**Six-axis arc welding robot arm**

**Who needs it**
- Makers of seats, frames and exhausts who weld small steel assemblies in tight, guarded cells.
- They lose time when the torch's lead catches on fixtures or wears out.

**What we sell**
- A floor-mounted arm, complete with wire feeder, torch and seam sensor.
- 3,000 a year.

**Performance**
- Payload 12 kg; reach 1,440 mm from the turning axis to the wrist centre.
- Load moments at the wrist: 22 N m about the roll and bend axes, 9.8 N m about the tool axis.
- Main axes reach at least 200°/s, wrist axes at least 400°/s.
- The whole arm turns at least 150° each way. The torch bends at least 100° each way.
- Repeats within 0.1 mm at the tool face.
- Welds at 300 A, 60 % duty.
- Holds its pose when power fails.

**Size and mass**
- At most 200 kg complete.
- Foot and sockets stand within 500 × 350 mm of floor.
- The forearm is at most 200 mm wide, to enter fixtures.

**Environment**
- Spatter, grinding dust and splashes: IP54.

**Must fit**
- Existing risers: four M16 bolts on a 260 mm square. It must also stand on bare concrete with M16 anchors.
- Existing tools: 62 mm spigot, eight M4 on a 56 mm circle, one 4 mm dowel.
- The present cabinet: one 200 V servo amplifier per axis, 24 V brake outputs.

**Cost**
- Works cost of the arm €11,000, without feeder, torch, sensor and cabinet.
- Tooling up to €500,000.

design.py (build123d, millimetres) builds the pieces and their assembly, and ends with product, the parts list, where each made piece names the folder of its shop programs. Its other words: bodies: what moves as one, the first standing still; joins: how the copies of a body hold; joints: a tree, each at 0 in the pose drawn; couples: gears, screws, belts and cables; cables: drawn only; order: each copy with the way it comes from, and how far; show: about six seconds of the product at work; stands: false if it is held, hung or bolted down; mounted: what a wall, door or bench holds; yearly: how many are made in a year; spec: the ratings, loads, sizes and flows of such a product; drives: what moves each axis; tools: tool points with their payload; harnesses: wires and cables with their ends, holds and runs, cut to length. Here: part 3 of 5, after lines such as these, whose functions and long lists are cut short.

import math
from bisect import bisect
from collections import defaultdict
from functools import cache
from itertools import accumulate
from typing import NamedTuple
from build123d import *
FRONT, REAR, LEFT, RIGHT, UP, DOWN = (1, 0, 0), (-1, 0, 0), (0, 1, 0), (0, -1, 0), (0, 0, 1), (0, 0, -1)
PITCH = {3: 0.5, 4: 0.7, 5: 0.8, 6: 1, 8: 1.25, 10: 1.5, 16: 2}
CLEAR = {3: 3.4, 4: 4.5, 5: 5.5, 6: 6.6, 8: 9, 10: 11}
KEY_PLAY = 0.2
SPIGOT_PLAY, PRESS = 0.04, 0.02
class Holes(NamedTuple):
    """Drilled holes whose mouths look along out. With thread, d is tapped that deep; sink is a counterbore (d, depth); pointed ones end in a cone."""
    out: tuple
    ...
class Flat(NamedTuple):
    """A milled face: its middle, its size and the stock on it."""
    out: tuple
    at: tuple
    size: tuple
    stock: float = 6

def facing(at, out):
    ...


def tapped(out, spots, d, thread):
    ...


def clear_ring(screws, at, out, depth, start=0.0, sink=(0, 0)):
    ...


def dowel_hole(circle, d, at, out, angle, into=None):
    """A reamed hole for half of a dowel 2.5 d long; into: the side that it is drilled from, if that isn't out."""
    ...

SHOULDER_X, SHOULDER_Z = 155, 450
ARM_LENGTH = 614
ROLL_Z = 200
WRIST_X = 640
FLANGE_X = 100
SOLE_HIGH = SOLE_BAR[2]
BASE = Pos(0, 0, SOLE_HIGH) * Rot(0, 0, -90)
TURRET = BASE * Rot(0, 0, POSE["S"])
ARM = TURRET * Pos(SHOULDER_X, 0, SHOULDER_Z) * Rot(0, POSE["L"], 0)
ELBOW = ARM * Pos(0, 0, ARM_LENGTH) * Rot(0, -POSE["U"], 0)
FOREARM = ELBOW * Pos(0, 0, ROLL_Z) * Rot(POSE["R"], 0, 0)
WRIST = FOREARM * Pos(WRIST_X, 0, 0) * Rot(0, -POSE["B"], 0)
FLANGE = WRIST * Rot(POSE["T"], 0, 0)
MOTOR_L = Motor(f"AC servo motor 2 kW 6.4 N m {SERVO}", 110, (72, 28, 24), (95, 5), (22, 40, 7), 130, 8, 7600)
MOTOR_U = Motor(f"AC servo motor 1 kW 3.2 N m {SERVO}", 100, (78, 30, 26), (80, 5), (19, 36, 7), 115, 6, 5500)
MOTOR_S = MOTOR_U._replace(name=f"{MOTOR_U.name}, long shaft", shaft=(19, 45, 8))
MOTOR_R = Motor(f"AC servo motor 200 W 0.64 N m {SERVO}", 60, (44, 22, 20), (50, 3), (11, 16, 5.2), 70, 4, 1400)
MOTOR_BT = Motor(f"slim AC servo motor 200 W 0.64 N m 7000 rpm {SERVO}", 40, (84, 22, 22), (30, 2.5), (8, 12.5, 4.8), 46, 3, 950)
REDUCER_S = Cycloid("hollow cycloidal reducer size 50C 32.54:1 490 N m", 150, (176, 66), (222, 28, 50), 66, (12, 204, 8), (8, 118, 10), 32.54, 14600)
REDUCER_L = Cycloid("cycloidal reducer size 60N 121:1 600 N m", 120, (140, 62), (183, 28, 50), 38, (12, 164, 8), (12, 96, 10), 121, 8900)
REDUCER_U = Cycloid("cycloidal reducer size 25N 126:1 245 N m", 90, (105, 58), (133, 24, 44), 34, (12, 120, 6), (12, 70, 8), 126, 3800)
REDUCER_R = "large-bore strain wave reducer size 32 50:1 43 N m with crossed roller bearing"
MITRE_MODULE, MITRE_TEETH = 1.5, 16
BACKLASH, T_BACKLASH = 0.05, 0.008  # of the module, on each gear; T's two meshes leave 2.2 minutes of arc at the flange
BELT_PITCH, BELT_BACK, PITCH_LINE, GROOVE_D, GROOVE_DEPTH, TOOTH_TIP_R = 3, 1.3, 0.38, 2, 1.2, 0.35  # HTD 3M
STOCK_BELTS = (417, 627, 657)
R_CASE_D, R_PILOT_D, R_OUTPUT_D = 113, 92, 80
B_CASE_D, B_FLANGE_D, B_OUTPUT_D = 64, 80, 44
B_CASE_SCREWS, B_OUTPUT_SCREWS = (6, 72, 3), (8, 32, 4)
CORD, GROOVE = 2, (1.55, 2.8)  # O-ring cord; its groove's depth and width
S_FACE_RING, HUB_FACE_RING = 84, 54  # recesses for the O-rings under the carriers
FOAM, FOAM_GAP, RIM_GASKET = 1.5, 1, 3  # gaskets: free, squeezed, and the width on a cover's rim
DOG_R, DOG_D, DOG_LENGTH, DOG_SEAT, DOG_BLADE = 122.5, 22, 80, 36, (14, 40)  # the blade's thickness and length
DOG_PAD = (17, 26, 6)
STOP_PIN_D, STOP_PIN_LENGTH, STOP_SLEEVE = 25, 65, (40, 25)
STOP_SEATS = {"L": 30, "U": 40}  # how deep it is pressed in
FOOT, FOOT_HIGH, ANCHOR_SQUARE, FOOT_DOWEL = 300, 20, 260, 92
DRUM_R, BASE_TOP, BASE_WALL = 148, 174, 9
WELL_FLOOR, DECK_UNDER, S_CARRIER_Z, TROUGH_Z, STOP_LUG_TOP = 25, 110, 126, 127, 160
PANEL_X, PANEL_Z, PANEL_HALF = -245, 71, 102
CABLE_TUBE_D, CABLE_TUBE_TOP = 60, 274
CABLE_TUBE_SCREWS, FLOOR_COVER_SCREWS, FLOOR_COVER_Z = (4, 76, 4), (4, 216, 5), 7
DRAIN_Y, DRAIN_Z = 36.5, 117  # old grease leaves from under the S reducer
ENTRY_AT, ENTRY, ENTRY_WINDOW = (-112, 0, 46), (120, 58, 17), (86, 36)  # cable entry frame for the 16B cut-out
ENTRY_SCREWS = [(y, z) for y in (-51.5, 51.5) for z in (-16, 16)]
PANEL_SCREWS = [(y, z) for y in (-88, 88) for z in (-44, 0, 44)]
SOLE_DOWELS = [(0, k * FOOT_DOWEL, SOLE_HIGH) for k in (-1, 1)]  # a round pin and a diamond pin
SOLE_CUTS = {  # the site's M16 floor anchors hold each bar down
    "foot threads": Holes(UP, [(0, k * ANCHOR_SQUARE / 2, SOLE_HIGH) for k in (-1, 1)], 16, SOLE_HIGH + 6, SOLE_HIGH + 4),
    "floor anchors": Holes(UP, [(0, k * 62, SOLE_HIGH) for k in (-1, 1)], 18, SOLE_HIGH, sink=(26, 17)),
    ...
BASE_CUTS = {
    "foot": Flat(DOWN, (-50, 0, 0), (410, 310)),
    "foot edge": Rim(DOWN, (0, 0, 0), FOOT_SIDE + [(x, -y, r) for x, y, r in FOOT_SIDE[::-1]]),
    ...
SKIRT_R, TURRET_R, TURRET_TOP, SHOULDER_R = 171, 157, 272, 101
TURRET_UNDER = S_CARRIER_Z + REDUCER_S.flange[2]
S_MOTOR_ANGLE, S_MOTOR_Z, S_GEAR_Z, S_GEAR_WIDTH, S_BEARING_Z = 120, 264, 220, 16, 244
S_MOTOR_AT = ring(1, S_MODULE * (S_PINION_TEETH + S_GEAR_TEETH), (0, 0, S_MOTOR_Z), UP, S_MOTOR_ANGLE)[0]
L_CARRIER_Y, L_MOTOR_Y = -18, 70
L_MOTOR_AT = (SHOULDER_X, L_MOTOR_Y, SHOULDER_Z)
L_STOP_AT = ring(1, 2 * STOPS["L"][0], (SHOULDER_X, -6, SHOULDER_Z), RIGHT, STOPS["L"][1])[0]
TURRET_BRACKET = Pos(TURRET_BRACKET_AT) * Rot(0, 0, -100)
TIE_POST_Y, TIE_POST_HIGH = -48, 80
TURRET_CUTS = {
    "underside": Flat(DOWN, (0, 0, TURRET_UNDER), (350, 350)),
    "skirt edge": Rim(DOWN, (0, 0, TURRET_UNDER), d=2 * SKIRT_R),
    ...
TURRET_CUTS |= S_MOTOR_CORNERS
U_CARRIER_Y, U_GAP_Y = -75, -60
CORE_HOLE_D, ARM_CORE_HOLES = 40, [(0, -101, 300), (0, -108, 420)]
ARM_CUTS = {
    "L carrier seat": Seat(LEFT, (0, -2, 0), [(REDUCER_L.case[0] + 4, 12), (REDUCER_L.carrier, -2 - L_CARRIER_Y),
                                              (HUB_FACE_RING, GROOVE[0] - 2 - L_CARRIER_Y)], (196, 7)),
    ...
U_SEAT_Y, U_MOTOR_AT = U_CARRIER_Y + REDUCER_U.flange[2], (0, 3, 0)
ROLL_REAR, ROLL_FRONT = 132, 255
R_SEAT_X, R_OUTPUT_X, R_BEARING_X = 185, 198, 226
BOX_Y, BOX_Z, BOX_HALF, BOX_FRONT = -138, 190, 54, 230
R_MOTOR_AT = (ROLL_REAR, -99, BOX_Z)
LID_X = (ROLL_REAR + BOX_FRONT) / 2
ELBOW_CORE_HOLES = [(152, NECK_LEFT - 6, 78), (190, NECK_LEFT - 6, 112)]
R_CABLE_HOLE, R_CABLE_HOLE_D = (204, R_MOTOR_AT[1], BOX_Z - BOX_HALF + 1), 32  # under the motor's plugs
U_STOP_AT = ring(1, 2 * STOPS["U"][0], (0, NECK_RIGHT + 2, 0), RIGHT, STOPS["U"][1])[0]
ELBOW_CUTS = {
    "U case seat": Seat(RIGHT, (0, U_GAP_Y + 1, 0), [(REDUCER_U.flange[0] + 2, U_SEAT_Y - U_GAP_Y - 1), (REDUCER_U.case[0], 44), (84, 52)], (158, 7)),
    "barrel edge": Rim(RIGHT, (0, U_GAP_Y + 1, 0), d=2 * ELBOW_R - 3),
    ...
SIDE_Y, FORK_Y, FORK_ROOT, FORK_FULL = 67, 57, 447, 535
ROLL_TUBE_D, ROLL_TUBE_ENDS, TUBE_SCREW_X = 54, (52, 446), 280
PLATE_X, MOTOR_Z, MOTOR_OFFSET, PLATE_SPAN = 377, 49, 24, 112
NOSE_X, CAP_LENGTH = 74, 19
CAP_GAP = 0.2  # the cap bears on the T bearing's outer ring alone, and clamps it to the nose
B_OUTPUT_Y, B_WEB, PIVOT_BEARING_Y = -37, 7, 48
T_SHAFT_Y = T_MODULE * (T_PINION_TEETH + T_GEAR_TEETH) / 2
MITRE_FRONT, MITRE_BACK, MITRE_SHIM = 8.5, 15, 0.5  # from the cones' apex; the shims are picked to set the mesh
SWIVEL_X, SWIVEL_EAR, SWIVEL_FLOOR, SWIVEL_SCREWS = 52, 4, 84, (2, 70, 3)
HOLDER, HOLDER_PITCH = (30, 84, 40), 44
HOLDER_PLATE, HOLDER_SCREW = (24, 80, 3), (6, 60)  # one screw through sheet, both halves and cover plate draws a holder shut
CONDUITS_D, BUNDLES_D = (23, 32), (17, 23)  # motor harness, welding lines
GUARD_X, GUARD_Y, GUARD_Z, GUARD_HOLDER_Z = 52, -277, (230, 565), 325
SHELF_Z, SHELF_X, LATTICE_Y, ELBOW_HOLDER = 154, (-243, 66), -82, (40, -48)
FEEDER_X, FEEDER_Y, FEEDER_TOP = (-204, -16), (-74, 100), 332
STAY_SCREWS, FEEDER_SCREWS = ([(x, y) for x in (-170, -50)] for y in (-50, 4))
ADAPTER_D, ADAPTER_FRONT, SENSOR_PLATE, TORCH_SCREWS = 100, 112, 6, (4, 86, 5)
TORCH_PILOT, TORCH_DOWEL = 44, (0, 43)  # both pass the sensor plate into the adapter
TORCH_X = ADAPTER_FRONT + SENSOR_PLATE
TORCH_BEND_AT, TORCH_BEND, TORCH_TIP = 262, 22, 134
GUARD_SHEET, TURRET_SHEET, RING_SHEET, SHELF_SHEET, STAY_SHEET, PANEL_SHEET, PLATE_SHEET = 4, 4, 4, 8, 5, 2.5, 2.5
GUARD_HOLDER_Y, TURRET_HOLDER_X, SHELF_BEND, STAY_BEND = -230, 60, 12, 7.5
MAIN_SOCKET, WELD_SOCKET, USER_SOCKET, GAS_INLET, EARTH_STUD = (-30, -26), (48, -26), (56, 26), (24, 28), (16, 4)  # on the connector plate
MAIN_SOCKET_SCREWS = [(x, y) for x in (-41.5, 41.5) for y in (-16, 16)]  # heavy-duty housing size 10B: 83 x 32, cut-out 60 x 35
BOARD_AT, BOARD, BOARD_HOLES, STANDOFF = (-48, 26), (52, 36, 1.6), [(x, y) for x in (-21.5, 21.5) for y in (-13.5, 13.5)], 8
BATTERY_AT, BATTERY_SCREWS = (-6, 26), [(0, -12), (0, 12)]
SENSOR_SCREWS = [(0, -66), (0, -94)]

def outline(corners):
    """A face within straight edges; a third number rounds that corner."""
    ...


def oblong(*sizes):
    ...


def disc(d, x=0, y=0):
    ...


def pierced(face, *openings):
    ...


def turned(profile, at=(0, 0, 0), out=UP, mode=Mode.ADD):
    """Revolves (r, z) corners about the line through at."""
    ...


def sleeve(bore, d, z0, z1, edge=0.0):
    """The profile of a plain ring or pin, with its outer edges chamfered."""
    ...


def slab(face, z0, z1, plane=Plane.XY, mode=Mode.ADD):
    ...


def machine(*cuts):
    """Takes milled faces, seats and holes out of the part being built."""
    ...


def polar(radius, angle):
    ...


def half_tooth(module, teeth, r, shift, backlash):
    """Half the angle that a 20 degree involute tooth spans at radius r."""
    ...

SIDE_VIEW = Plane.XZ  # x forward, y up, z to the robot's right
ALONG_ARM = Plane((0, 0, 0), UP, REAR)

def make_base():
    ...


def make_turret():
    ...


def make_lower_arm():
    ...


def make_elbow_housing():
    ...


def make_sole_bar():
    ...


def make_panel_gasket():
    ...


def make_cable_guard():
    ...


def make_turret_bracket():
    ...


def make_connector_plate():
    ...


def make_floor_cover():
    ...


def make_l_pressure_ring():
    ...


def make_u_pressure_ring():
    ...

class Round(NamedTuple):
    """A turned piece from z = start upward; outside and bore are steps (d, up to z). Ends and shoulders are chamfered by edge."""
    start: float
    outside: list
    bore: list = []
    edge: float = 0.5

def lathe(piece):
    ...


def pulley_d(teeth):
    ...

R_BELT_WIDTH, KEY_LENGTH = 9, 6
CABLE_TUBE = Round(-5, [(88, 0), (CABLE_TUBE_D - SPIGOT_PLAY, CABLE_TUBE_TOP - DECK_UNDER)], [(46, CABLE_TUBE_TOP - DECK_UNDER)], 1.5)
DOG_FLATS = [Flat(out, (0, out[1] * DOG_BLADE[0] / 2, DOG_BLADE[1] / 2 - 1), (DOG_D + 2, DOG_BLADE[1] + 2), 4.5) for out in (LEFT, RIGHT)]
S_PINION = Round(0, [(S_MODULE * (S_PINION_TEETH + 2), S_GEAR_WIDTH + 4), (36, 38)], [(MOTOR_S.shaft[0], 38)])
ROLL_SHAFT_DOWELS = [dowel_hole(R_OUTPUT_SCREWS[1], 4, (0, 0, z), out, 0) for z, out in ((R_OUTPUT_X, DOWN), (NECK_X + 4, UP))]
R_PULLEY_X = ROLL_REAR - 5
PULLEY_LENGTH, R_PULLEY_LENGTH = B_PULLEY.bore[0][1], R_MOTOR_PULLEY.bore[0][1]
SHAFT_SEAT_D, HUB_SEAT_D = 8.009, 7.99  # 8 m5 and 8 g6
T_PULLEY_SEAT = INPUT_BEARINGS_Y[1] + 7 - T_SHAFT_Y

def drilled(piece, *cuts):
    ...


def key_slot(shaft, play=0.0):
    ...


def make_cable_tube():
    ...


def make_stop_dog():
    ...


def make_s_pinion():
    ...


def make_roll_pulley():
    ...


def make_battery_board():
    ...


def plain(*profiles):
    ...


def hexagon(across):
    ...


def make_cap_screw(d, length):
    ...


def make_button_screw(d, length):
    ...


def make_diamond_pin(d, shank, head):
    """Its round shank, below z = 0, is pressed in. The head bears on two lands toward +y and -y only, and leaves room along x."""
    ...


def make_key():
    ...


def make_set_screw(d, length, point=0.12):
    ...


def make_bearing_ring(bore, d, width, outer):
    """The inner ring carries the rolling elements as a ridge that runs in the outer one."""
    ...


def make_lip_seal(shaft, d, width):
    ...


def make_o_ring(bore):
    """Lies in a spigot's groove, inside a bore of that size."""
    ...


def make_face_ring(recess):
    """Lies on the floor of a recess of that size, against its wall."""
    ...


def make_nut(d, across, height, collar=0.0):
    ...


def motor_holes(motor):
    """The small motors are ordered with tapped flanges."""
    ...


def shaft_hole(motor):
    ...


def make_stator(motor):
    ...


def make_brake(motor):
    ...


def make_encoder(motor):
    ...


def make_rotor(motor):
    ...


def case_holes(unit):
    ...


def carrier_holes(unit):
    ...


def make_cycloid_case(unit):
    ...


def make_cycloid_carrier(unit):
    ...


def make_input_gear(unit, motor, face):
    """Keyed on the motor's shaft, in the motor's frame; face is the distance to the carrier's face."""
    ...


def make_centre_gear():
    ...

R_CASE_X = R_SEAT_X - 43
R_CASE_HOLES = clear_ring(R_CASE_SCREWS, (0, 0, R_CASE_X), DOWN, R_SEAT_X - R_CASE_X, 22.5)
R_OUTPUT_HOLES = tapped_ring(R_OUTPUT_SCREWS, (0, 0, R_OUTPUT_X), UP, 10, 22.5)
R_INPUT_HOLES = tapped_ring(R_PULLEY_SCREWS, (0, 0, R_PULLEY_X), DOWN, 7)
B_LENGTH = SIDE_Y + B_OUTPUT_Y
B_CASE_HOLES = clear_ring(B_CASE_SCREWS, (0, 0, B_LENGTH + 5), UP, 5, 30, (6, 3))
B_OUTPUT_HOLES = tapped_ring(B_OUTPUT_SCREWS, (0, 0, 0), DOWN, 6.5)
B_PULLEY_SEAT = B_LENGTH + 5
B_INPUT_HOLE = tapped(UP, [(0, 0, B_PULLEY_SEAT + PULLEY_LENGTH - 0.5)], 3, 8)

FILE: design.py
def make_r_circular_spline():
    r, pilot = R_OUTPUT_D / 2 + 0.02, (R_PILOT_D - SPIGOT_PLAY) / 2
    with BuildPart() as housing:
        turned([(r, R_CASE_X), (R_CASE_D / 2, R_CASE_X), (R_CASE_D / 2, R_SEAT_X), (pilot, R_SEAT_X), (pilot, R_SEAT_X + 7), (r, R_SEAT_X + 7),
                (r, R_SEAT_X), (r + 5, R_SEAT_X - 5), (r, R_SEAT_X - 10)])
        machine(R_CASE_HOLES)
    return housing.part


def make_r_flexspline():
    r, bore = (R_OUTPUT_D - SPIGOT_PLAY) / 2, ROLL_TUBE_D / 2 + 1
    with BuildPart() as cup:
        turned([(r - 1, R_CASE_X + 2), (r, R_CASE_X + 2), (r, R_SEAT_X - 10), (r + 5, R_SEAT_X - 5), (r, R_SEAT_X), (r, R_OUTPUT_X), (bore, R_OUTPUT_X), (bore, R_SEAT_X - 12), (r - 1, R_SEAT_X - 12)])
        machine(R_OUTPUT_HOLES, ROLL_SHAFT_DOWELS[0]._replace(out=UP))
    return cup.part


def make_r_wave_generator():
    return drilled(Round(R_PULLEY_X, [(70 - SPIGOT_PLAY, R_CASE_X + 3), (R_OUTPUT_D - 2.12, R_CASE_X + 17), (64, R_SEAT_X - 12.1)], [(ROLL_TUBE_D + 2, R_SEAT_X - 12.1)], 0.3), R_INPUT_HOLES)


def make_b_circular_spline():
    r, case = B_OUTPUT_D / 2 + 0.02, (B_CASE_D - SPIGOT_PLAY) / 2
    with BuildPart() as housing:
        turned([(r, 3), (case, 3), (case, B_LENGTH), (B_FLANGE_D / 2, B_LENGTH), (B_FLANGE_D / 2, B_LENGTH + 5), (7, B_LENGTH + 5), (7, B_LENGTH + 4), (5.53, B_LENGTH + 4),
                (5.53, B_LENGTH - 1), (r, B_LENGTH - 1), (r, 11), (r + 3, 8), (r, 5)])
        machine(B_CASE_HOLES)
    return housing.part


def make_b_flexspline():
    r = (B_OUTPUT_D - SPIGOT_PLAY) / 2
    with BuildPart() as cup:
        turned([(0, 0), (r, 0), (r, 5), (r + 3, 8), (r, 11), (r, B_LENGTH - 2), (r - 0.8, B_LENGTH - 2), (r - 0.8, 11), (0, 11)])
        machine(B_OUTPUT_HOLES, dowel_hole(B_OUTPUT_SCREWS[1], 3, (0, 0, 0), UP, 22.5, DOWN))
    return cup.part


def make_b_wave_generator():
    end = B_INPUT_HOLE.spots[0][2]
    with BuildPart() as generator:
        lathe(Round(11.1, [(10, B_LENGTH - 10), (B_OUTPUT_D - 1.72, B_LENGTH - 3), (14, B_LENGTH - 1.1), (11, B_PULLEY_SEAT), (HUB_SEAT_D, end)], edge=0.3))
        slab(key_slot(8), B_PULLEY_SEAT + 0.5, end - 0.5)
        machine(B_INPUT_HOLE)
    return generator.part


@cache
def make_mitre_gear():
    """Straight bevel teeth about z, with the cone's apex at the origin."""
    cone, slant, bore = MITRE_MODULE * MITRE_TEETH / math.sqrt(2), math.sqrt(0.5), 4.005
    radii = [cone + MITRE_MODULE * h for h in (-1.4, -0.68, -0.35, 0, 0.35, 0.7, 0.95)]
    flank = [polar(r, half_tooth(MITRE_MODULE, MITRE_TEETH / slant, r, 0, T_BACKLASH))[:2] for r in radii]
    tooth = [(r, -w) for r, w in flank] + flank[::-1]
    root = (slant * (cone - 1.25 * MITRE_MODULE), slant * (cone + 1.25 * MITRE_MODULE))
    small = MITRE_FRONT / root[1]
    ends = [Wire.make_polygon([(k * slant * r, k * w, k * slant * (2 * cone - r)) for r, w in tooth]) for k in (small + 0.02, 1)]
    with BuildPart() as gear:
        turned([(bore, MITRE_FRONT), (small * root[0], MITRE_FRONT), root, (sum(root) - MITRE_BACK, MITRE_BACK), (bore, MITRE_BACK)])
        with PolarLocations(0, MITRE_TEETH):
            add(Solid.make_loft(ends, ruled=True))
        slab(key_slot(8, KEY_PLAY), MITRE_FRONT, MITRE_BACK, mode=Mode.SUBTRACT)
    return gear.part


def belt_loop(small, large, span):
    lean = math.asin((large - small) / span)
    ends = [(polar(small, k * (math.pi / 2 + lean)), Vector(span, 0) + Vector(polar(large, k * (math.pi / 2 + lean)))) for k in (1, -1)]
    return Face(Wire([Edge.make_line(*ends[0]), Edge.make_three_point_arc(ends[0][1], (span + large, 0), ends[1][1]),
                      Edge.make_line(*ends[1]), Edge.make_three_point_arc(ends[1][0], (-small, 0), ends[0][0])]))


def make_belt(teeth, span, width):
    """The belt's back, lying on the pulleys' tips; its teeth are left out"""
    small, large = (pulley_d(n) / 2 + 0.01 for n in teeth)
    with BuildPart() as belt:
        slab(pierced(belt_loop(small + BELT_BACK, large + BELT_BACK, span), belt_loop(small, large, span)), 0, width)
    return belt.part


def belt_name(teeth, span, width):
    """The nearest stock length; the motor plate's slots take up the difference."""
    length = 2 * span + BELT_PITCH * sum(teeth) / 2
    return f"timing belt HTD {min(STOCK_BELTS, key=lambda stock: abs(stock - length))}-3M-{width}"


HOLDER_HOLE = Holes(DOWN, [(0, 0, 0)], CLEAR[6], HOLDER[2])


@cache
def make_holder():
    """Its two halves, which close round the conduits, are drawn as one"""
    length, width, height = HOLDER
    with BuildPart() as holder:
        slab(pierced(oblong(-width / 2, width / 2, 0, height, 3), *(disc(d, k * HOLDER_PITCH / 2, height / 2) for d, k in zip(CONDUITS_D, (-1, 1)))), -length / 2, length / 2, Plane.YZ)
        machine(HOLDER_HOLE)
    return holder.part


@cache
def make_holder_plate():
    length, width, thick = HOLDER_PLATE
    with BuildPart() as plate:
        slab(pierced(oblong(-length / 2, length / 2, -width / 2, width / 2, 3), disc(CLEAR[6])), 0, thick)
    return plate.part


ENTRY_HOLES = Holes(UP, [(y, z, ENTRY[2]) for y, z in ENTRY_SCREWS], CLEAR[5], ENTRY[2])


def make_cable_entry():
    """The split frame, its foam gasket and its two slit rubber inserts are drawn as one"""
    wide, high, thick = ENTRY
    with BuildPart() as frame:
        slab(pierced(oblong(-wide / 2, wide / 2, -high / 2, high / 2, 6), *(disc(d, k * HOLDER_PITCH / 2) for d, k in zip(BUNDLES_D, (-1, 1)))), 0, thick)
        machine(ENTRY_HOLES)
    return frame.part


def make_dog_pad():
    with BuildPart() as pad:
        Box(*DOG_PAD, align=(Align.CENTER, Align.CENTER, Align.MIN))
    return pad.part


def make_tie_post():
    with BuildPart() as post:
        slab(hexagon(13), 0, TIE_POST_HIGH)
        turned(sleeve(0, 8, -8, 1, 0.5))
    return post.part


@cache
def make_core_plug():
    return plain(sleeve(0, CORE_HOLE_D + 0.9, 0, 4, 0.5))


def make_sealing_cap():
    return plain([(0, 0), (21.4, 0), (21.4, 3.4), (20.8, 4), (19.5, 4), (19.5, 1), (0, 1)])


R_CABLE_WAYS = {"RP": ((7, 6.5), 3.8), "RE": ((7, -6.5), 4)}  # in the grommet: place and size


def make_cable_grommet():
    with BuildPart() as grommet:
        lathe(Round(-2, [(R_CABLE_HOLE_D + 6, 0), (R_CABLE_HOLE_D + 1, 5)]))
        for spot, d in R_CABLE_WAYS.values():
            slab(disc(d, *spot), -2, 5, mode=Mode.SUBTRACT)
    return grommet.part


MAIN_SOCKET_HOLES = Holes(DOWN, [(x, y, -4) for x, y in MAIN_SOCKET_SCREWS], CLEAR[4], 4)
BATTERY_HOLES = tapped(DOWN, [(x, y, 0) for x, y in BATTERY_SCREWS], 3, 9)


def make_main_socket():
    with BuildPart() as socket:
        slab(oblong(-46.5, 46.5, -21.5, 21.5, 4), -4, 0)
        slab(oblong(-36.5, 36.5, -21.5, 21.5, 5), -29, -4)
        slab(oblong(-32, 32, -17, 17, 2), -29, -17, mode=Mode.SUBTRACT)
        slab(oblong(-29, 29, -17, 17, 2), 0, 12)  # crimp insert
        machine(MAIN_SOCKET_HOLES)
    return socket.part


def make_bulkhead(d, outside, inside, bore):
    """A round socket whose threaded neck passes the connector plate."""
    return plain([(bore / 2, -4), (0.3 * d, -4), (0.3 * d, -outside), (0.55 * d, -outside), (0.55 * d, -3), (0.7 * d, -3), (0.7 * d, 0), (d / 2, 0), (d / 2, inside), (bore / 2, inside)])


def make_bulkhead_nut(d):
    with BuildPart() as nut:
        slab(pierced(hexagon(round(d) + 6), disc(d)), 0, 5)
    return nut.part


def make_battery():
    with BuildPart() as pack:
        slab(oblong(-9, 9, -19, 19, 3), 0, 26)
        machine(BATTERY_HOLES)
    return pack.part


STAY_HOLES, FEEDER_HOLES = (tapped(DOWN, [(x, y, SHELF_Z) for x, y in spots], 6, 13) for spots in (STAY_SCREWS, FEEDER_SCREWS))  # brass inserts, not drawn
FEEDER_PANEL = FEEDER_X[1] - 6
ROLLS_HOLES = tapped(RIGHT, [(x, 22, 280) for x in (-168, -64)], 5, 10)
HOOD_HOLES = tapped(LEFT, [(x, FEEDER_Y[1] - 7, z) for x in (FEEDER_X[0] + 11, FEEDER_X[1] - 11) for z in (185, 265)], 4, 7)
FEEDER_PORTS = {"torch": (0, ROLL_Z, 33, 16), "weld": (68, 236, 28, 22), "control": (72, 290, 24, 14), "gas": (30, 296, 16, 20)}  # y, z, d, length
EURO_PITCH, EURO_THREAD, POWER_PIN_LENGTH = 2, 12, 26  # Euro torch connector, M33 x 2
WIRE_INLET, PURGE_INLET = (-4, 300), (-34, 236)


def passing(holes, grip):
    """Clearance holes in what lies on tapped ones."""
    return Holes(holes.out, [tuple(Vector(p) + Vector(holes.out) * grip) for p in holes.spots], CLEAR[holes.d], grip)


def hood_section(less, foot=SHELF_Z + 16):
    y0, y1 = FEEDER_Y[0] + less, FEEDER_Y[1] - less
    return outline([(y0, foot), (y1, foot), (y1, FEEDER_TOP - less, 48 - less), (y0, FEEDER_TOP - less, 92 - less)])


def window_zone(mode):
    slab(oblong(FEEDER_X[0] + 22, FEEDER_X[1] - 22, 188, 360, 12), -30, 90, SIDE_VIEW, mode)


def make_feeder_drive():
    x0 = FEEDER_X[0] + 6
    with BuildPart() as drive:
        slab(oblong(*FEEDER_X, *FEEDER_Y, 8), SHELF_Z, SHELF_Z + 16)
        for x in (x0, FEEDER_PANEL - 10):
            slab(hood_section(7), x, x + 10, Plane.YZ)
        slab(oblong(x0 + 3, FEEDER_PANEL - 3, SHELF_Z + 10, 305, 2), -34, -22, SIDE_VIEW)
        turned(sleeve(0, 84, 30, 90, 5), (-114, 0, 236), LEFT)  # feed motor
        for y, z, d, length in FEEDER_PORTS.values():
            turned(sleeve(0, d, -2, length, 1.5), (FEEDER_PANEL, y, z), FRONT)
        for y, z in (WIRE_INLET, PURGE_INLET):
            turned(sleeve(0, 18, -2, 20, 1.5), (x0, y, z), REAR)
        machine(STAY_HOLES, FEEDER_HOLES, ROLLS_HOLES, HOOD_HOLES)
    return drive.part


def make_feeder_rolls():
    with BuildPart() as rolls:
        slab(oblong(-180, -52, 180, 296, 8), -22, -10, SIDE_VIEW)
        for x in (-140, -90):
            for z in (212, 256):
                turned([(0, -10), (21, -10), (21, 8), (9, 8), (9, 18, 2), (0, 18)], (x, 0, z), RIGHT)
            turned(sleeve(0, 16, 282, 318, 2), (x, 10, 0))  # pressure knob
        machine(passing(ROLLS_HOLES, 12))
    return rolls.part


def make_feeder_hood():
    x0, x1 = FEEDER_X
    with BuildPart() as hood:
        slab(hood_section(4), x0, x1, Plane.YZ)
        for x in (x0, x1 - 20):
            slab(hood_section(0), x, x + 20, Plane.YZ)
        slab(oblong(-150, -96, 62, 84, 6), FEEDER_TOP - 22, FEEDER_TOP + 6)  # the door's latch
        slab(hood_section(7, SHELF_Z), x0, x1, Plane.YZ, Mode.SUBTRACT)
        window_zone(Mode.SUBTRACT)
        machine(passing(HOOD_HOLES, 7))
    return hood.part


def make_feeder_window():
    with BuildPart() as window:
        slab(hood_section(4), *FEEDER_X, Plane.YZ)
        slab(hood_section(7, SHELF_Z), *FEEDER_X, Plane.YZ, Mode.SUBTRACT)
        window_zone(Mode.INTERSECT)
    return window.part


TORCH_HOLES = clear_ring(TORCH_SCREWS, (0, 0, 6), UP, 6, 45)
SENSOR_HOLES = tapped(DOWN, [(x, y, 0) for x, y in SENSOR_SCREWS], 5, 8)
ROTOR_FLAT = Flat(LEFT, (0, 10.5, TORCH_X + 18), (14, 10), 2)

ROTOR_SCREW = Holes(LEFT, [(0, 37, ROTOR_FLAT.at[2] - TORCH_X)], 6, 27, 26)


def make_power_pin():
    """The torch lead's plug, clamped on after the lead is threaded. Its union nut is drawn as one with it"""
    r = FEEDER_PORTS["torch"][2] / 2
    return plain([(0, 0), (r, 0), (r, -EURO_THREAD), (r + 4, -EURO_THREAD, 1), (r + 4, 5, 2), (15, 6), (14, POWER_PIN_LENGTH, 1), (0, POWER_PIN_LENGTH)])


def swivel_rotor_profile(gap):
    r, back = 11.97 + gap, SWIVEL_FLOOR + 6 - gap
    return [(3, back), (r, back), (r, back + 4), (r + 4, back + 4), (r + 4, back + 12 + 2 * gap), (r, back + 12 + 2 * gap), (r, TORCH_X + 29.5), (r - 0.5, TORCH_X + 30), (3, TORCH_X + 30)]


def make_torch_swivel():
    """The half of the rotary coupling that stays with the wrist, so that T doesn't twist the torch's lead."""
    back, front = SWIVEL_X - SWIVEL_EAR, TORCH_X - 10
    with BuildPart() as swivel:
        slab(oblong(-9, 9, -40, 40, 4), back, SWIVEL_X)
        slab(disc(46), back, SWIVEL_X, mode=Mode.SUBTRACT)
        turned([(21.5, back, 1), (24, back), (24, FLANGE_X - 2), (21, FLANGE_X - 2), (21, front), (3, front), (3, SWIVEL_FLOOR), (16, SWIVEL_FLOOR)])
        turned(swivel_rotor_profile(0.04), mode=Mode.SUBTRACT)
        machine(clear_ring(SWIVEL_SCREWS, (0, 0, back), DOWN, SWIVEL_EAR, 90))
    return swivel.part


def make_swivel_rotor():
    """The coupling's other half: it plugs into the torch, and hands on current, gas, wire and signals."""
    with BuildPart() as rotor:
        turned(swivel_rotor_profile(0))
        machine(ROTOR_FLAT)
    return rotor.part


def make_torch_mount():
    pilot, back = (TORCH_PILOT - SPIGOT_PLAY / 2) / 2, -SENSOR_PLATE - 3
    with BuildPart() as mount:
        turned([(3, 30.2), (12, 30.2), (12, back + 0.5), (12.5, back), (pilot - 0.5, back), (pilot, back + 0.5), (pilot, 0), (48, 0), (48, 6), (37, 6), (37, 36), (34, 37),
                (34, 42), (38, 43), (38, 54), (34, 55), (34, 60), (36, 61), (36, 70, 2), (3, 70)])
        machine(TORCH_HOLES, ROTOR_SCREW, Holes(UP, [(*TORCH_DOWEL, 6)], 4.02, 6))
    return mount.part


def make_torch_holder():
    return plain([(3, 70), (35, 70), (33, 84, 4), (21, 92), (20, 104), (17, 106), (16, 134, 4), (3, 134)])


def torch_bend():
    """The frame at the end of the neck's bend, z along the nozzle."""
    return Pos(0, -100, TORCH_BEND_AT - 20) * Rot(TORCH_BEND, 0, 0) * Pos(0, 100, 0)


def make_torch_neck():
    bore = pierced(disc(17), disc(6))
    with BuildPart() as neck:
        slab(bore, 134, TORCH_BEND_AT - 20)
        revolve(Plane.XY.offset(TORCH_BEND_AT - 20) * bore, Axis((0, -100, TORCH_BEND_AT - 20), FRONT), TORCH_BEND)
        slab(bore, 0, 40, Plane(torch_bend()))
        slab(pierced(disc(8), disc(1.4)), 40, TORCH_TIP - 36, Plane(torch_bend()))  # contact tip
    return neck.part


def make_gas_nozzle():
    return plain([(8.5, 20), (12.5, 20), (12.5, 75), (9, TORCH_TIP - 35), (7.5, TORCH_TIP - 35), (10.5, 75), (10.5, 40), (8.5, 40)])


def make_seam_sensor():
    with BuildPart() as sensor:
        slab(outline([(-50, 0), (-104, 0, 3), (-128, 66, 5), (-86, 80, 5), (-72, 56, 4), (-50, 56, 4)]), -19, 19, Plane.YZ)
        chamfer(sensor.faces().filter_by(Axis.X).edges(), 1.5)
        machine(SENSOR_HOLES)
    return sensor.part


# ================================================================ placing
BLUE, BLACK, STEEL = "#1d3ca8 paint", "black paint", "steel"
STEEL_BAR = 0.0062  # grams of a steel bar 1 across and 1 long
PIECES, COPIES, BODIES, PLACES = {}, defaultdict(list), defaultdict(list), {}


def at(frame, point, out=UP, spin=0):
    return frame * facing(point, out).location * Rot(0, 0, spin)


def point(frame, *p):
    return [round(v, 4) for v in (frame * Pos(*p)).position]


def way(frame, direction):
    return [round(v, 7) for v in (frame * Pos(*direction)).position - frame.position]


def made(material, finish, *holes):
    return {"material": material, "finish": finish} | threads(*holes)


def bought(name, grams, finish, *holes, material="steel"):
    return {"bought": name, "grams": round(grams, 1), "finish": finish, "material": material} | threads(*holes)


def threads(*cuts):
    found = [{"male": False, "d": h.d, "pitch": PITCH[h.d], "from": list(Vector(p) - Vector(h.out) * h.sink[1]), "to": list(Vector(p) - Vector(h.out) * h.thread)}
             for h in cuts if isinstance(h, Holes) and h.thread for p in h.spots]
    return {"threads": found} if found else {}


def thread(male, d, pitch, z0, z1):
    return {"threads": [{"male": male, "d": d, "pitch": pitch, "from": [0, 0, z0], "to": [0, 0, z1]}]}


def put(name, body, shape, places, entry=None):
    """Copies of a piece on a body; enters them in the parts list."""
    if entry:
        PIECES[name] = entry if "bought" in entry else {"folder": name.lower().replace(" ", "_")} | entry
    places = places if isinstance(places, list) else [places]
    for place in places:
        copy = f"{name}-{len(COPIES[name]) + 1}"
        COPIES[name].append(copy)
        BODIES[body].append(copy)
        PLACES[copy] = place
    return [place * shape for place in places]


def screws(name, body, d, length, frame, holes, grip=0, button=False):
    """Cap or button head screws in a set of holes, their heads grip above the mouths, or in the counterbores."""
    places = [at(frame, spot, holes.out) * Pos(0, 0, grip - holes.sink[1]) for spot in holes.spots]
    make, standard = (make_button_screw, "ISO7380") if button else (make_cap_screw, "ISO4762")
    return put(name, body, make(d, length), places, {"bought": f"{standard} M{d}x{length}", "finish": "blackened steel"})


def through(points, z, out=UP):
    """Screw places on a sheet."""
    return Holes(out, [(*p[:2], z) for p in points], 0, 0)


def set_screw(name, body, d, length, frame, r, z, cone=False):
    """A set screw whose tip lies at r on the frame's +x side."""
    pointed = bought(f"cone point set screw ISO 4027 M{d} x {length}", STEEL_BAR * d * d * length, STEEL) | thread(True, d, PITCH[d], 0, 0.4 * d - length)
    return put(name, body, make_set_screw(d, length, 0.4 if cone else 0.12), at(frame, (r + length, 0, z), FRONT), pointed if cone else {"bought": f"ISO4026 M{d}x{length}"})


def dowels(name, body, length, frame, *sets, seat=None):
    """Parallel pins, half their length (or seat) deep in their holes."""
    d = sets[0].d
    places = [at(frame, spot, holes.out) * Pos(0, 0, -(seat or length / 2)) for holes in sets for spot in holes.spots]
    return put(name, body, plain(sleeve(0, d, 0, length, d / 10)), places, {"bought": f"ISO2338 {d}x{length}"})


def diamond_pin(name, body, length, frame, holes, locator, head, seat=None):
    """Clocks a piece about the spigot or round dowel at locator, and lets their distance vary. It points along head, and is pressed in half its length (or seat)."""
    d, spot, shank = holes.d, Vector(holes.spots[-1]), seat or length / 2
    entry = bought(f"hardened diamond locating pin {d} x {length}, shank p6, head g6", 0.85 * STEEL_BAR * d * d * length, STEEL)
    return put(name, body, make_diamond_pin(d, shank, length - shank), frame * Plane(spot, spot - Vector(locator), head).location, entry)


END_WASHERS = {3: (12, 1), 4: (16, 1.5), 5: (25, 3)}  # by the screw: across, thickness


def end_washers(name, d, *bodies):
    across, thick = END_WASHERS[d]
    entry = bought(f"shaft end washer {d + 0.3} x {across} x {thick}", STEEL_BAR * across ** 2 * thick, STEEL)
    return [copy for body in bodies for copy in put(name, body, plain(sleeve(d + 0.3, across, 0, thick)), SHAFT_ENDS[body], entry)]


def end_screws(name, d, length, *bodies):
    return [copy for body in bodies for copy in screws(name, body, d, length, SHAFT_ENDS[body], through([(0, 0)], END_WASHERS[d][1]), button=d < 5)]


SPRING_WASHER = (4.3, 7.5, 0.8)  # bore, across, thickness; it keeps an M4 screw tight as the laminate under it settles


def spring_washers(name, body, frame, holes):
    """Conical washers, pressed flat in their counterbores."""
    bore, across, thick = SPRING_WASHER
    entry = bought("conical spring washer JIS B 1251 2H-4", STEEL_BAR * (across ** 2 - bore ** 2) * thick, "blackened steel")
    return put(name, body, plain(sleeve(bore, across, 0, thick)), [at(frame, spot, holes.out) * Pos(0, 0, -holes.sink[1]) for spot in holes.spots], entry)


def keys(name, body, shaft, *middles):
    return put(name, body, make_key(), [at(shaft, (4, 0, z), FRONT, 90) for z in middles], bought(f"parallel key DIN 6885 A 3 x 3 x {KEY_LENGTH}", 0.4, STEEL))


BEARINGS = {"608": (8, 22, 7, 12), "6808": (40, 52, 7, 33), "6814": (70, 90, 10, 134), "6817": (85, 110, 13, 270), "RA7008": (70, 86, 8, 100)}


def bearing(name, body, code, places, seals="-2RS"):
    """One ring of each ball bearing is tight, and the other slides in its seat."""
    *size, grams = BEARINGS[code]
    entry = bought(f"crossed roller bearing {code}" if code[0] == "R" else f"ball bearing {code}{seals} C3", grams / 2, STEEL)
    return put(name, body, make_bearing_ring(*size, name.endswith("outer")), places, entry)


def lip_seal(name, body, size, place):
    """The two thin seals of T are no stock sizes, and are made to order."""
    return put(name, body, make_lip_seal(*size), place, bought("shaft seal {} x {} x {}".format(*size), size[1] * size[2] / 30, "black rubber", material="rubber NBR"))


def o_ring(name, body, bore, place):
    return put(name, body, make_o_ring(bore), place, bought(f"O-ring {round(bore) - 4} x {CORD}", 1, "black rubber", material="rubber NBR"))


def face_ring(name, body, recess, places):
    return put(name, body, make_face_ring(recess), places, bought(f"O-ring {recess - 2 * CORD} x {CORD}", 1, "black rubber", material="rubber NBR"))


def stop_pin(name, body, axis):
    """An unhardened parallel pin, which bends and doesn't snap."""
    return dowels(name, body, STOP_PIN_LENGTH, STOP_PLACES[axis], Holes(UP, [(0, 0, 0)], STOP_PIN_D, 0), seat=STOP_SEATS[axis])


def stop_sleeve(name, body, axis):
    d, high = STOP_SLEEVE
    entry = bought(f"polyurethane tube {d} x {STOP_PIN_D}, 95 Shore A, {high} long", 23, "black plastic", material="TPU")
    return put(name, body, plain(sleeve(STOP_PIN_D + 0.1, d, 0, high)), STOP_PLACES[axis] * Pos(0, 0, STOP_PIN_LENGTH - STOP_SEATS[axis] - high), entry)


def shims(name, body, size, places):
    bore, d, thickness = size
    return put(name, body, plain(sleeve(bore + 0.15, d, 0, thickness)), places, bought(f"shim ring {bore} x {d} x {thickness}", STEEL_BAR * (d * d - bore * bore) * thickness, STEEL))


def motor(name, body, axis):
    """One part of an axis's servo motor, by the last word of its name."""
    spec, place, spin = MOTORS[axis]
    kind = name.split()[-1]
    make, share, finish = {"stator": (make_stator, 0.62, BLACK), "rotor": (make_rotor, 0.14, STEEL), "brake": (make_brake, 0.19, BLACK), "encoder": (make_encoder, 0.05, "black plastic")}[kind]
    holes = [motor_holes(spec)] * (kind == "stator") + [shaft_hole(spec)] * (kind == "rotor")
    return put(name, body, make(spec), place if kind == "rotor" else place * Rot(0, 0, spin), bought(spec.name, share * spec.grams, finish, *holes))


def holder(name, body, place):
    return put(name, body, make_holder(), place, bought("split twin conduit clamp for {} and {}".format(*CONDUITS_D), 70, "black plastic", material="PP"))


def holder_plate(name, body, place):
    entry = bought("cover plate {} x {} x {} for a twin clamp".format(*HOLDER_PLATE), 44, "blackened steel")
    return put(name, body, make_holder_plate(), place * Pos(0, 0, HOLDER[2]), entry)


def holder_nut(name, body, place):
    return put(name, body, make_nut(6, 10, 5.2, 7), place * Pos(0, 0, HOLDER[2] + HOLDER_PLATE[2]), {"bought": "ISO7040 M6"})


def belt(name, body, frame, start, end, out, teeth, width):
    run = Vector(end) - Vector(start)
    place = frame * Plane(start, run, out).location
    return put(name, body, make_belt(teeth, run.length, width), place, bought(belt_name(teeth, run.length, width), 10, "black rubber", material="rubber CR"))


S_REDUCER = at(TURRET, (0, 0, S_CARRIER_Z))
L_REDUCER = at(TURRET, (SHOULDER_X, L_CARRIER_Y, SHOULDER_Z), LEFT)
U_REDUCER = at(ELBOW, (0, U_CARRIER_Y, 0), LEFT)
R_FIXED, R_TURNING = at(ELBOW, (0, 0, ROLL_Z), FRONT), at(FOREARM, (0, 0, 0), FRONT)
B_REDUCER = at(FOREARM, (WRIST_X, B_OUTPUT_Y, 0), RIGHT)
B_PIVOT = at(FOREARM, (WRIST_X, 0, 0), LEFT)
T_INPUT = at(WRIST, (0, T_SHAFT_Y, 0), LEFT, 180 / MITRE_TEETH)
T_PINION = at(WRIST, (0, T_SHAFT_Y, 0), FRONT)
T_FIXED, T_TURNING = at(WRIST, (0, 0, 0), FRONT), at(FLANGE, (0, 0, 0), FRONT)
TORCH = T_TURNING * Pos(0, 0, TORCH_X)
MOTORS = {  # the motor, its place, and the turn of its sockets
    "S": (MOTOR_S, at(TURRET, S_MOTOR_AT, DOWN, -S_MOTOR_ANGLE), -90),
    "L": (MOTOR_L, at(TURRET, L_MOTOR_AT, RIGHT), 180),
    "U": (MOTOR_U, at(ELBOW, U_MOTOR_AT, RIGHT), 180),
    "R": (MOTOR_R, at(ELBOW, R_MOTOR_AT, REAR), 90),
    "B": (MOTOR_BT, at(FOREARM, (PLATE_X - MOTOR_OFFSET, -SIDE_Y, MOTOR_Z), RIGHT), -90),
    "T": (MOTOR_BT, at(FOREARM, (PLATE_X + MOTOR_OFFSET, SIDE_Y, MOTOR_Z), LEFT), 90),
}
SHAFT = {axis: place for axis, (_, place, _) in MOTORS.items()}
R_PULLEY = at(ELBOW, (R_PULLEY_X, 0, ROLL_Z), REAR)
SHAFT_ENDS = {  # the outer face of each keyed hub, which an end screw draws against the shaft's shoulder
    "S rotor": SHAFT["S"] * Pos(0, 0, MOTOR_S.shaft[2] + S_PINION.bore[0][1]),
    "R rotor": SHAFT["R"] * Pos(0, 0, MOTOR_R.shaft[2] + R_PULLEY_LENGTH),
    "B rotor": SHAFT["B"] * Pos(0, 0, MOTOR_BT.shaft[2] + PULLEY_LENGTH),
    "T rotor": SHAFT["T"] * Pos(0, 0, MOTOR_BT.shaft[2] + PULLEY_LENGTH),
    "B input": B_REDUCER * Pos(0, 0, B_PULLEY_SEAT + PULLEY_LENGTH),
    "T input": T_INPUT * Pos(0, 0, T_PULLEY_SEAT + PULLEY_LENGTH),
    "T pinion": T_PINION * Pos(0, 0, MITRE_FRONT) * Rot(180, 0, 0),
}
WRIST_SHAFTS = list(SHAFT_ENDS)[2:]
HUBS = {body: face * (Pos(0, 0, -PULLEY_LENGTH) if body in ("B rotor", "T rotor") else Rot(180, 0, 0))  # the two pulleys of a belt have their flanges on opposite sides
        for body, face in SHAFT_ENDS.items()}
CAP = T_FIXED * Pos(0, 0, NOSE_X + CAP_GAP)
COLLAR = R_TURNING * Pos(0, 0, ROLL_TUBE_ENDS[0])
POWER_PIN = R_FIXED * Pos(0, 0, FEEDER_PANEL + FEEDER_PORTS["torch"][3])
DOG = TURRET * Pos(DOG_R, 0, TURRET_UNDER + DOG_SEAT - DOG_LENGTH)
SOLE_BARS = [BASE * Pos(k * ANCHOR_SQUARE / 2, 0, -SOLE_HIGH) for k in (1, -1)]
CABLE_ENTRY = at(BASE, ENTRY_AT, REAR)
PANEL = at(BASE, (PANEL_X - FOAM_GAP - PANEL_SHEET, 0, PANEL_Z), FRONT)
LID, GROMMET = at(ELBOW, (LID_X, BOX_Y, BOX_Z), RIGHT), at(ELBOW, R_CABLE_HOLE)
BELT_COVER_SEAT = at(ELBOW, (ROLL_REAR, 0, ROLL_Z), REAR)
BOARD_PLACE = PANEL * Pos(*BOARD_AT, STANDOFF)
GUARD = ARM * Pos(GUARD_X, 0, 0) * ALONG_ARM.location
SHELF = at(ELBOW, (0, 0, SHELF_Z), DOWN)
HOLDERS = [at(TURRET * TURRET_BRACKET, (TURRET_HOLDER_X, 0, TURRET_SHEET), UP, 90),
           GUARD * Pos(GUARD_HOLDER_Z, GUARD_HOLDER_Y, GUARD_SHEET), at(ELBOW, (*ELBOW_HOLDER, SHELF_Z - SHELF_SHEET), DOWN, 90)]
STOP_PLACES = {"L": at(TURRET, L_STOP_AT, RIGHT), "U": at(ELBOW, U_STOP_AT, RIGHT)}
GASKET, BRACKET_STEEL, MILD_STEEL = made("foam", "black rubber"), "structural steel S355", "mild steel S235"
FEEDER = "four-roll robot wire feeder 42 V 350 A with gas valve"
WELDING_TORCH = "MIG/MAG robot torch 350 A 22 degrees with shock mount"
SWIVEL = "rotary coupling for a welding torch, 350 A, gas, wire and five signals"
BULKHEADS = {  # name, place, thread, lengths outside and inside with the bore, finish
    "Weld socket": ("welding panel socket 50 mm2 350 A", WELD_SOCKET, ("M30 x 1.5", 30, 1.5), (22, 16, 0), "black plastic"),
    "User socket": ("round panel socket 17 pins", USER_SOCKET, ("M20 x 1.5", 20, 1.5), (20, 14, 0), "nickel"),
    "Gas inlet": ("bulkhead fitting G3/8 for 5 mm hose", GAS_INLET, ("G3/8", 16.662, 1.337), (16, 18, 4), "brass"),
}


def bulkhead(name):
    """A round socket of the connector plate, or its nut."""
    title, spot, (size, d, pitch), body, finish = BULKHEADS[name.removesuffix(" nut")]
    if name.endswith("nut"):
        return put(name, "base", make_bulkhead_nut(d), PANEL * Pos(*spot, PANEL_SHEET), bought(f"lock nut {size}", d / 2, "brass", material="brass") | thread(False, d, pitch, 0, 5))
    return put(name, "base", make_bulkhead(d, *body), PANEL * Pos(*spot), bought(title, 3 * d, finish, material="brass") | thread(True, d, pitch, 0, body[1]))


def feeder_entry():
    """The feeder's drive, with its tapped holes and the thread of its torch socket."""
    entry = bought(FEEDER, 3300, "black plastic", STAY_HOLES, FEEDER_HOLES, ROLLS_HOLES, HOOD_HOLES, material="PA6-GF30")
    y, z, d, length = FEEDER_PORTS["torch"]
    entry["threads"].append({"male": True, "d": d, "pitch": EURO_PITCH, "from": [FEEDER_PANEL + length - EURO_THREAD - 2, y, z], "to": [FEEDER_PANEL + length, y, z]})
    return entry


if __name__ == "__main__":
    assembly = Compound(children=[
        *put("Base", "base", make_base(), BASE, made("ductile iron", BLUE)),  # Base
        *put("Sole bar", "base", make_sole_bar(), SOLE_BARS, made(MILD_STEEL, "blackened steel")),  # Sole bar
        *dowels("Foot dowel", "base", 20, SOLE_BARS[0], SOLE_CUTS["dowel holes"]._replace(spots=SOLE_DOWELS[:1])),  # Foot dowel
        *diamond_pin("Foot diamond pin", "base", 20, SOLE_BARS[0], SOLE_CUTS["dowel holes"], SOLE_DOWELS[0], UP),  # Foot diamond pin
        *screws("Anchor bolt", "base", 16, 45, BASE, BASE_CUTS["anchor holes"]),  # Anchor bolt
        *set_screw("Drain plug", "base", 10, 10, BASE * Rot(0, 0, 90), DRUM_R - 14, DRAIN_Z),  # Drain plug
        *put("Earth washer", "base", plain(sleeve(8.4, 16, 0, 1.6)), at(BASE, BASE_CUTS["earth bolt"].spots[0]) * Pos(0, 0, -BASE_CUTS["earth bolt"].sink[1]), {"bought": "ISO7089 M8"}),  # Earth washer
        *screws("Earth bolt", "base", 8, 12, BASE, BASE_CUTS["earth bolt"], 1.6),  # Earth bolt
        *face_ring("S carrier ring", "base", S_FACE_RING, at(BASE, (0, 0, S_CARRIER_Z))),  # S carrier ring
        *o_ring("Tube ring", "base", BASE_CUTS["tube bore"].steps[0][0], at(BASE, (0, 0, DECK_UNDER + GROOVE[1] / 2))),  # Tube ring
        *put("Cable tube", "base", make_cable_tube(), at(BASE, (0, 0, DECK_UNDER)), made("steel C45", "blackened steel")),  # Cable tube
        *screws("Tube screw", "base", 4, 12, BASE, BASE_CUTS["tube screws"], -CABLE_TUBE.start),  # Tube screw
        *put("Floor cover", "base", make_floor_cover(), at(BASE, (0, 0, FLOOR_COVER_Z), DOWN), made("steel DC01", "zinc steel")),  # Floor cover
        *screws("Floor cover screw", "base", 5, 12, BASE, BASE_CUTS["cover screws"], PLATE_SHEET, button=True),  # Floor cover screw
        *put("Connector plate", "base", make_connector_plate(), PANEL, made("steel DC01", BLUE)),  # Connector plate
        *screws("Panel screw", "base", 5, 12, BASE, BASE_CUTS["panel screws"], FOAM_GAP + PANEL_SHEET),  # Panel screw
        *put("Panel gasket", "base", make_panel_gasket(), PANEL * Pos(0, 0, PANEL_SHEET + FOAM_GAP - FOAM), GASKET),  # Panel gasket
        *shims("Panel washer", "base", (5, 10, FOAM_GAP), [PANEL * Pos(*p, PANEL_SHEET) for p in PANEL_SCREWS]),  # Panel washer
        *put("Earth stud", "base", plain(sleeve(0, 4, 0, 12)), PANEL * Pos(*EARTH_STUD), {"bought": "STUD M4x12"}),  # Earth stud
        *put("Main socket", "base", make_main_socket(), PANEL * Pos(*MAIN_SOCKET),
             bought("heavy-duty bulkhead socket size 10B, modular: 8 pins 16 A and 17 pins 10 A for 250 V, 42 signal pins, earth", 260, "grey paint", MAIN_SOCKET_HOLES, material="aluminium")),  # Main socket
        *screws("Socket screw", "base", 4, 12, PANEL * Pos(*MAIN_SOCKET), MAIN_SOCKET_HOLES),  # Socket screw
        *put("Socket nut", "base", make_nut(4, 7, 3.2, 5), [PANEL * Pos(*MAIN_SOCKET) * Pos(*p, PANEL_SHEET) for p in MAIN_SOCKET_SCREWS], {"bought": "ISO10511 M4"}),  # Socket nut
        *put("Earth nut", "base", make_nut(4, 7, 3.2, 5), PANEL * Pos(*EARTH_STUD, PANEL_SHEET + 0.8), {"bought": "ISO10511 M4"}),  # Earth nut
        *bulkhead("Weld socket"),  # Weld socket
        *bulkhead("Weld socket nut"),  # Weld socket nut
        *bulkhead("User socket"),  # User socket
        *bulkhead("User socket nut"),  # User socket nut
        *bulkhead("Gas inlet"),  # Gas inlet
        *bulkhead("Gas inlet nut"),  # Gas inlet nut
        *put("Standoff", "base", plain(sleeve(3, 4.2, 0, STANDOFF)), [BOARD_PLACE * Pos(*p, -STANDOFF) for p in BOARD_HOLES], {"bought": f"STANDOFF M3x{STANDOFF}"}),  # Standoff
        *put("Battery board", "base", make_battery_board(), BOARD_PLACE, made("FR4", "green plastic")),  # Battery board
        *screws("Board screw", "base", 3, 6, BOARD_PLACE, through(BOARD_HOLES, BOARD[2])),  # Board screw
        *put("Battery", "base", make_battery(), PANEL * Pos(*BATTERY_AT, PANEL_SHEET),
             bought("encoder backup battery 3.6 V 1.6 Ah, primary, in holder with fuse and lead", 25, "black plastic", BATTERY_HOLES, material="ABS")),  # Battery
        *screws("Battery screw", "base", 3, 10, PANEL * Pos(*BATTERY_AT), BATTERY_HOLES),  # Battery screw
        *put("S carrier", "base", make_cycloid_carrier(REDUCER_S), at(BASE, (0, 0, S_CARRIER_Z), UP, 22.5),
             bought(REDUCER_S.name, 0.55 * REDUCER_S.grams, STEEL, carrier_holes(REDUCER_S))),  # S carrier
        *screws("S carrier screw", "base", 10, 30, BASE, BASE_CUTS["carrier screws"]),  # S carrier screw
        *diamond_pin("S dowel", "base", 20, BASE, BASE_CUTS["carrier dowel"], (0, 0, S_CARRIER_Z), DOWN),  # S dowel
        *put("Turret", "turret", make_turret(), TURRET, made("ductile iron", BLUE)),  # Turret
        *put("S case", "turret", make_cycloid_case(REDUCER_S), S_REDUCER, bought(REDUCER_S.name, 0.33 * REDUCER_S.grams, "blackened steel")),  # S case
        *o_ring("S case ring", "turret", REDUCER_S.case[0], S_REDUCER * Pos(0, 0, REDUCER_S.flange[2] + 4)),  # S case ring
        *screws("S case screw", "turret", 8, 40, S_REDUCER, case_holes(REDUCER_S)),  # S case screw
        *put("Stop dog", "turret", make_stop_dog(), DOG, made("alloy steel 42CrMo4", "blackened steel")),  # Stop dog
        *put("Dog pad", "turret", make_dog_pad(), [at(DOG, (0, flat.at[1], DOG_PAD[1] / 2 + 1), flat.out) for flat in DOG_FLATS],
             bought("polyurethane pad {} x {} x {}, 95 Shore A".format(*DOG_PAD), 3, "black plastic", material="TPU")),  # Dog pad
        *put("S centre gear", "S input", make_centre_gear(), S_REDUCER * Rot(0, 0, S_MOTOR_ANGLE), bought(REDUCER_S.name, 0.12 * REDUCER_S.grams, STEEL)),  # S centre gear
        *bearing("S bearing inner", "S input", "6814", at(TURRET, (0, 0, S_BEARING_Z))),  # S bearing inner
        *bearing("S bearing outer", "turret", "6814", at(TURRET, (0, 0, S_BEARING_Z))),  # S bearing outer
        *lip_seal("S seal", "turret", (CABLE_TUBE_D, 75, 8), at(TURRET, (0, 0, S_BEARING_Z + 20), DOWN)),  # S seal
        *motor("S motor stator", "turret", "S"),  # S motor stator
        *motor("S motor brake", "turret", "S"),  # S motor brake
        *motor("S motor encoder", "turret", "S"),  # S motor encoder
        *motor("S motor rotor", "S rotor", "S"),  # S motor rotor
        *o_ring("S motor ring", "turret", MOTOR_S.pilot[0], SHAFT["S"] * Pos(0, 0, MOTOR_S.pilot[1] / 2)),  # S motor ring
        *screws("S motor screw", "turret", 6, 22, SHAFT["S"], motor_holes(MOTOR_S)),  # S motor screw
        *put("S pinion", "S rotor", make_s_pinion(), HUBS["S rotor"], made("case-hardening steel 16MnCr5", STEEL)),  # S pinion
        *end_washers("Pinion washer", 5, "S rotor"),  # Pinion washer
        *end_screws("Pinion screw", 5, 14, "S rotor"),  # Pinion screw
        *screws("S grease plug", "turret", 6, 8, TURRET, TURRET_CUTS["S grease ports"]),  # S grease plug
        *put("L case", "turret", make_cycloid_case(REDUCER_L), L_REDUCER, bought(REDUCER_L.name, 0.36 * REDUCER_L.grams, "blackened steel")),  # L case
        *o_ring("L case ring", "turret", REDUCER_L.case[0], L_REDUCER * Pos(0, 0, REDUCER_L.flange[2] + 4)),  # L case ring
        *screws("L case screw", "turret", 8, 35, L_REDUCER, case_holes(REDUCER_L)),  # L case screw
        *put("L carrier", "lower arm", make_cycloid_carrier(REDUCER_L), at(ARM, (0, L_CARRIER_Y, 0), LEFT),
             bought(REDUCER_L.name, 0.6 * REDUCER_L.grams, STEEL, carrier_holes(REDUCER_L))),  # L carrier
        *put("L input gear", "L rotor", make_input_gear(REDUCER_L, MOTOR_L, L_MOTOR_Y - L_CARRIER_Y), SHAFT["L"],
             bought(REDUCER_L.name, 0.04 * REDUCER_L.grams, STEEL)),  # L input gear
        *screws("L gear screw", "L rotor", 5, 50, SHAFT["L"], through([(0, 0)], L_MOTOR_Y - L_CARRIER_Y - 6)),  # L gear screw
        *motor("L motor stator", "turret", "L"),  # L motor stator
        *motor("L motor brake", "turret", "L"),  # L motor brake
        *motor("L motor encoder", "turret", "L"),  # L motor encoder
        *motor("L motor rotor", "L rotor", "L"),  # L motor rotor
        *o_ring("L motor ring", "turret", MOTOR_L.pilot[0], SHAFT["L"] * Pos(0, 0, MOTOR_L.pilot[1] / 2)),  # L motor ring
        *screws("L motor screw", "turret", 8, 25, SHAFT["L"], motor_holes(MOTOR_L)),  # L motor screw
        *screws("L grease plug", "turret", 6, 8, TURRET, TURRET_CUTS["L grease port"]),  # L grease plug
        *stop_pin("Stop pin", "turret", "L"),  # Stop pin
        *stop_sleeve("Stop sleeve", "turret", "L"),  # Stop sleeve
        *put("Tie post", "turret", make_tie_post(), at(TURRET, (0, TIE_POST_Y, TURRET_TOP - 2)),
             bought(f"hexagon spacer M8 x {TIE_POST_HIGH}", 92, "blackened steel") | thread(True, 8, PITCH[8], 0, -8)),  # Tie post
        *put("Turret bracket", "turret", make_turret_bracket(), TURRET * TURRET_BRACKET, made(BRACKET_STEEL, BLACK)),  # Turret bracket
        *screws("Turret bracket screw", "turret", 6, 12, TURRET, TURRET_CUTS["bracket screws"], TURRET_SHEET),  # Turret bracket screw
        *put("Lower arm", "lower arm", make_lower_arm(), ARM, made("aluminium A356", BLUE)),  # Lower arm
        *diamond_pin("L dowel", "lower arm", 20, ARM, ARM_CUTS["L carrier dowel"], (0, L_CARRIER_Y, 0), RIGHT),  # L dowel
        *put("L pressure ring", "lower arm", make_l_pressure_ring(), at(ARM, ARM_CUTS["L screw well"].at, RIGHT), made(BRACKET_STEEL, BLUE)),  # L pressure ring
        *screws("L carrier screw", "lower arm", 10, 45, ARM, ARM_CUTS["L carrier screws"], RING_SHEET),  # L carrier screw
        *diamond_pin("U dowel", "lower arm", 16, ARM, ARM_CUTS["U carrier dowel"], (0, U_CARRIER_Y, ARM_LENGTH), RIGHT),  # U dowel
        *put("U pressure ring", "lower arm", make_u_pressure_ring(), at(ARM, ARM_CUTS["U screw well"].at, RIGHT), made(BRACKET_STEEL, BLUE)),  # U pressure ring
        *screws("U carrier screw", "lower arm", 8, 40, ARM, ARM_CUTS["U carrier screws"], RING_SHEET),  # U carrier screw
        *face_ring("Hub ring", "lower arm", HUB_FACE_RING, [at(ARM, spot, LEFT) for spot in ((0, L_CARRIER_Y, 0), (0, U_CARRIER_Y, ARM_LENGTH))]),  # Hub ring
        *screws("Hub grease plug", "lower arm", 6, 8, ARM, ARM_CUTS["grease ports"]),  # Hub grease plug
        *put("Core plug", "lower arm", make_core_plug(), [at(ARM, spot, LEFT) for spot in ARM_CORE_HOLES],
             bought("sealing cap 40 x 4", 8, BLUE, material="rubber NBR")),  # Core plug
        *put("Core plug", "elbow", make_core_plug(), [at(ELBOW, spot, LEFT) for spot in ELBOW_CORE_HOLES]),  # Core plug
        *put("Cable guard", "lower arm", make_cable_guard(), GUARD, made(MILD_STEEL, BLUE)),  # Cable guard
        *screws("Guard screw", "lower arm", 8, 16, ARM, ARM_CUTS["guard screws"], GUARD_SHEET),  # Guard screw
        *put("U carrier", "lower arm", make_cycloid_carrier(REDUCER_U), at(ARM, (0, U_CARRIER_Y, ARM_LENGTH), LEFT),
             bought(REDUCER_U.name, 0.58 * REDUCER_U.grams, STEEL, carrier_holes(REDUCER_U))),  # U carrier
        *put("Elbow housing", "elbow", make_elbow_housing(), ELBOW, made("aluminium A356", BLUE)),  # Elbow housing
        *put("U case", "elbow", make_cycloid_case(REDUCER_U), U_REDUCER, bought(REDUCER_U.name, 0.37 * REDUCER_U.grams, "blackened steel")),  # U case
        *o_ring("U case ring", "elbow", REDUCER_U.case[0], U_REDUCER * Pos(0, 0, REDUCER_U.flange[2] + 4)),  # U case ring
        *screws("U case screw", "elbow", 6, 30, U_REDUCER, case_holes(REDUCER_U)),  # U case screw
        *put("U input gear", "U rotor", make_input_gear(REDUCER_U, MOTOR_U, U_MOTOR_AT[1] - U_CARRIER_Y), SHAFT["U"],
             bought(REDUCER_U.name, 0.05 * REDUCER_U.grams, STEEL)),  # U input gear
        *screws("U gear screw", "U rotor", 5, 45, SHAFT["U"], through([(0, 0)], U_MOTOR_AT[1] - U_CARRIER_Y - 6)),  # U gear screw

        *motor("U motor stator", "elbow", "U"),  # U motor stator
        *motor("U motor brake", "elbow", "U"),  # U motor brake
        *motor("U motor encoder", "elbow", "U"),  # U motor encoder
        *motor("U motor rotor", "U rotor", "U"),  # U motor rotor
        *o_ring("U motor ring", "elbow", MOTOR_U.pilot[0], SHAFT["U"] * Pos(0, 0, MOTOR_U.pilot[1] / 2)),  # U motor ring
        *screws("U motor screw", "elbow", 6, 22, SHAFT["U"], motor_holes(MOTOR_U)),  # U motor screw
        *screws("U grease plug", "elbow", 6, 8, ELBOW, ELBOW_CUTS["grease port"]),  # U grease plug
        *stop_pin("Stop pin", "elbow", "U"),  # Stop pin
        *stop_sleeve("Stop sleeve", "elbow", "U"),  # Stop sleeve
        *put("Cable grommet", "elbow", make_cable_grommet(), GROMMET, bought("slit grommet 32 for two cables", 8, "black rubber", material="rubber NBR")),  # Cable grommet
        *put("R circular spline", "elbow", make_r_circular_spline(), R_FIXED, bought(REDUCER_R, 1350, "blackened steel")),  # R circular spline
        *put("R flexspline", "forearm", make_r_flexspline(), R_TURNING, bought(REDUCER_R, 450, STEEL, R_OUTPUT_HOLES)),  # R flexspline
        *put("R wave generator", "R input", make_r_wave_generator(), R_FIXED, bought(REDUCER_R, 400, STEEL, R_INPUT_HOLES)),  # R wave generator
        *screws("R case screw", "elbow", 4, 50, R_FIXED, R_CASE_HOLES),  # R case screw
        *put("Roll pulley", "R input", make_roll_pulley(), R_PULLEY, made("aluminium 6061-T6", "aluminium")),  # Roll pulley
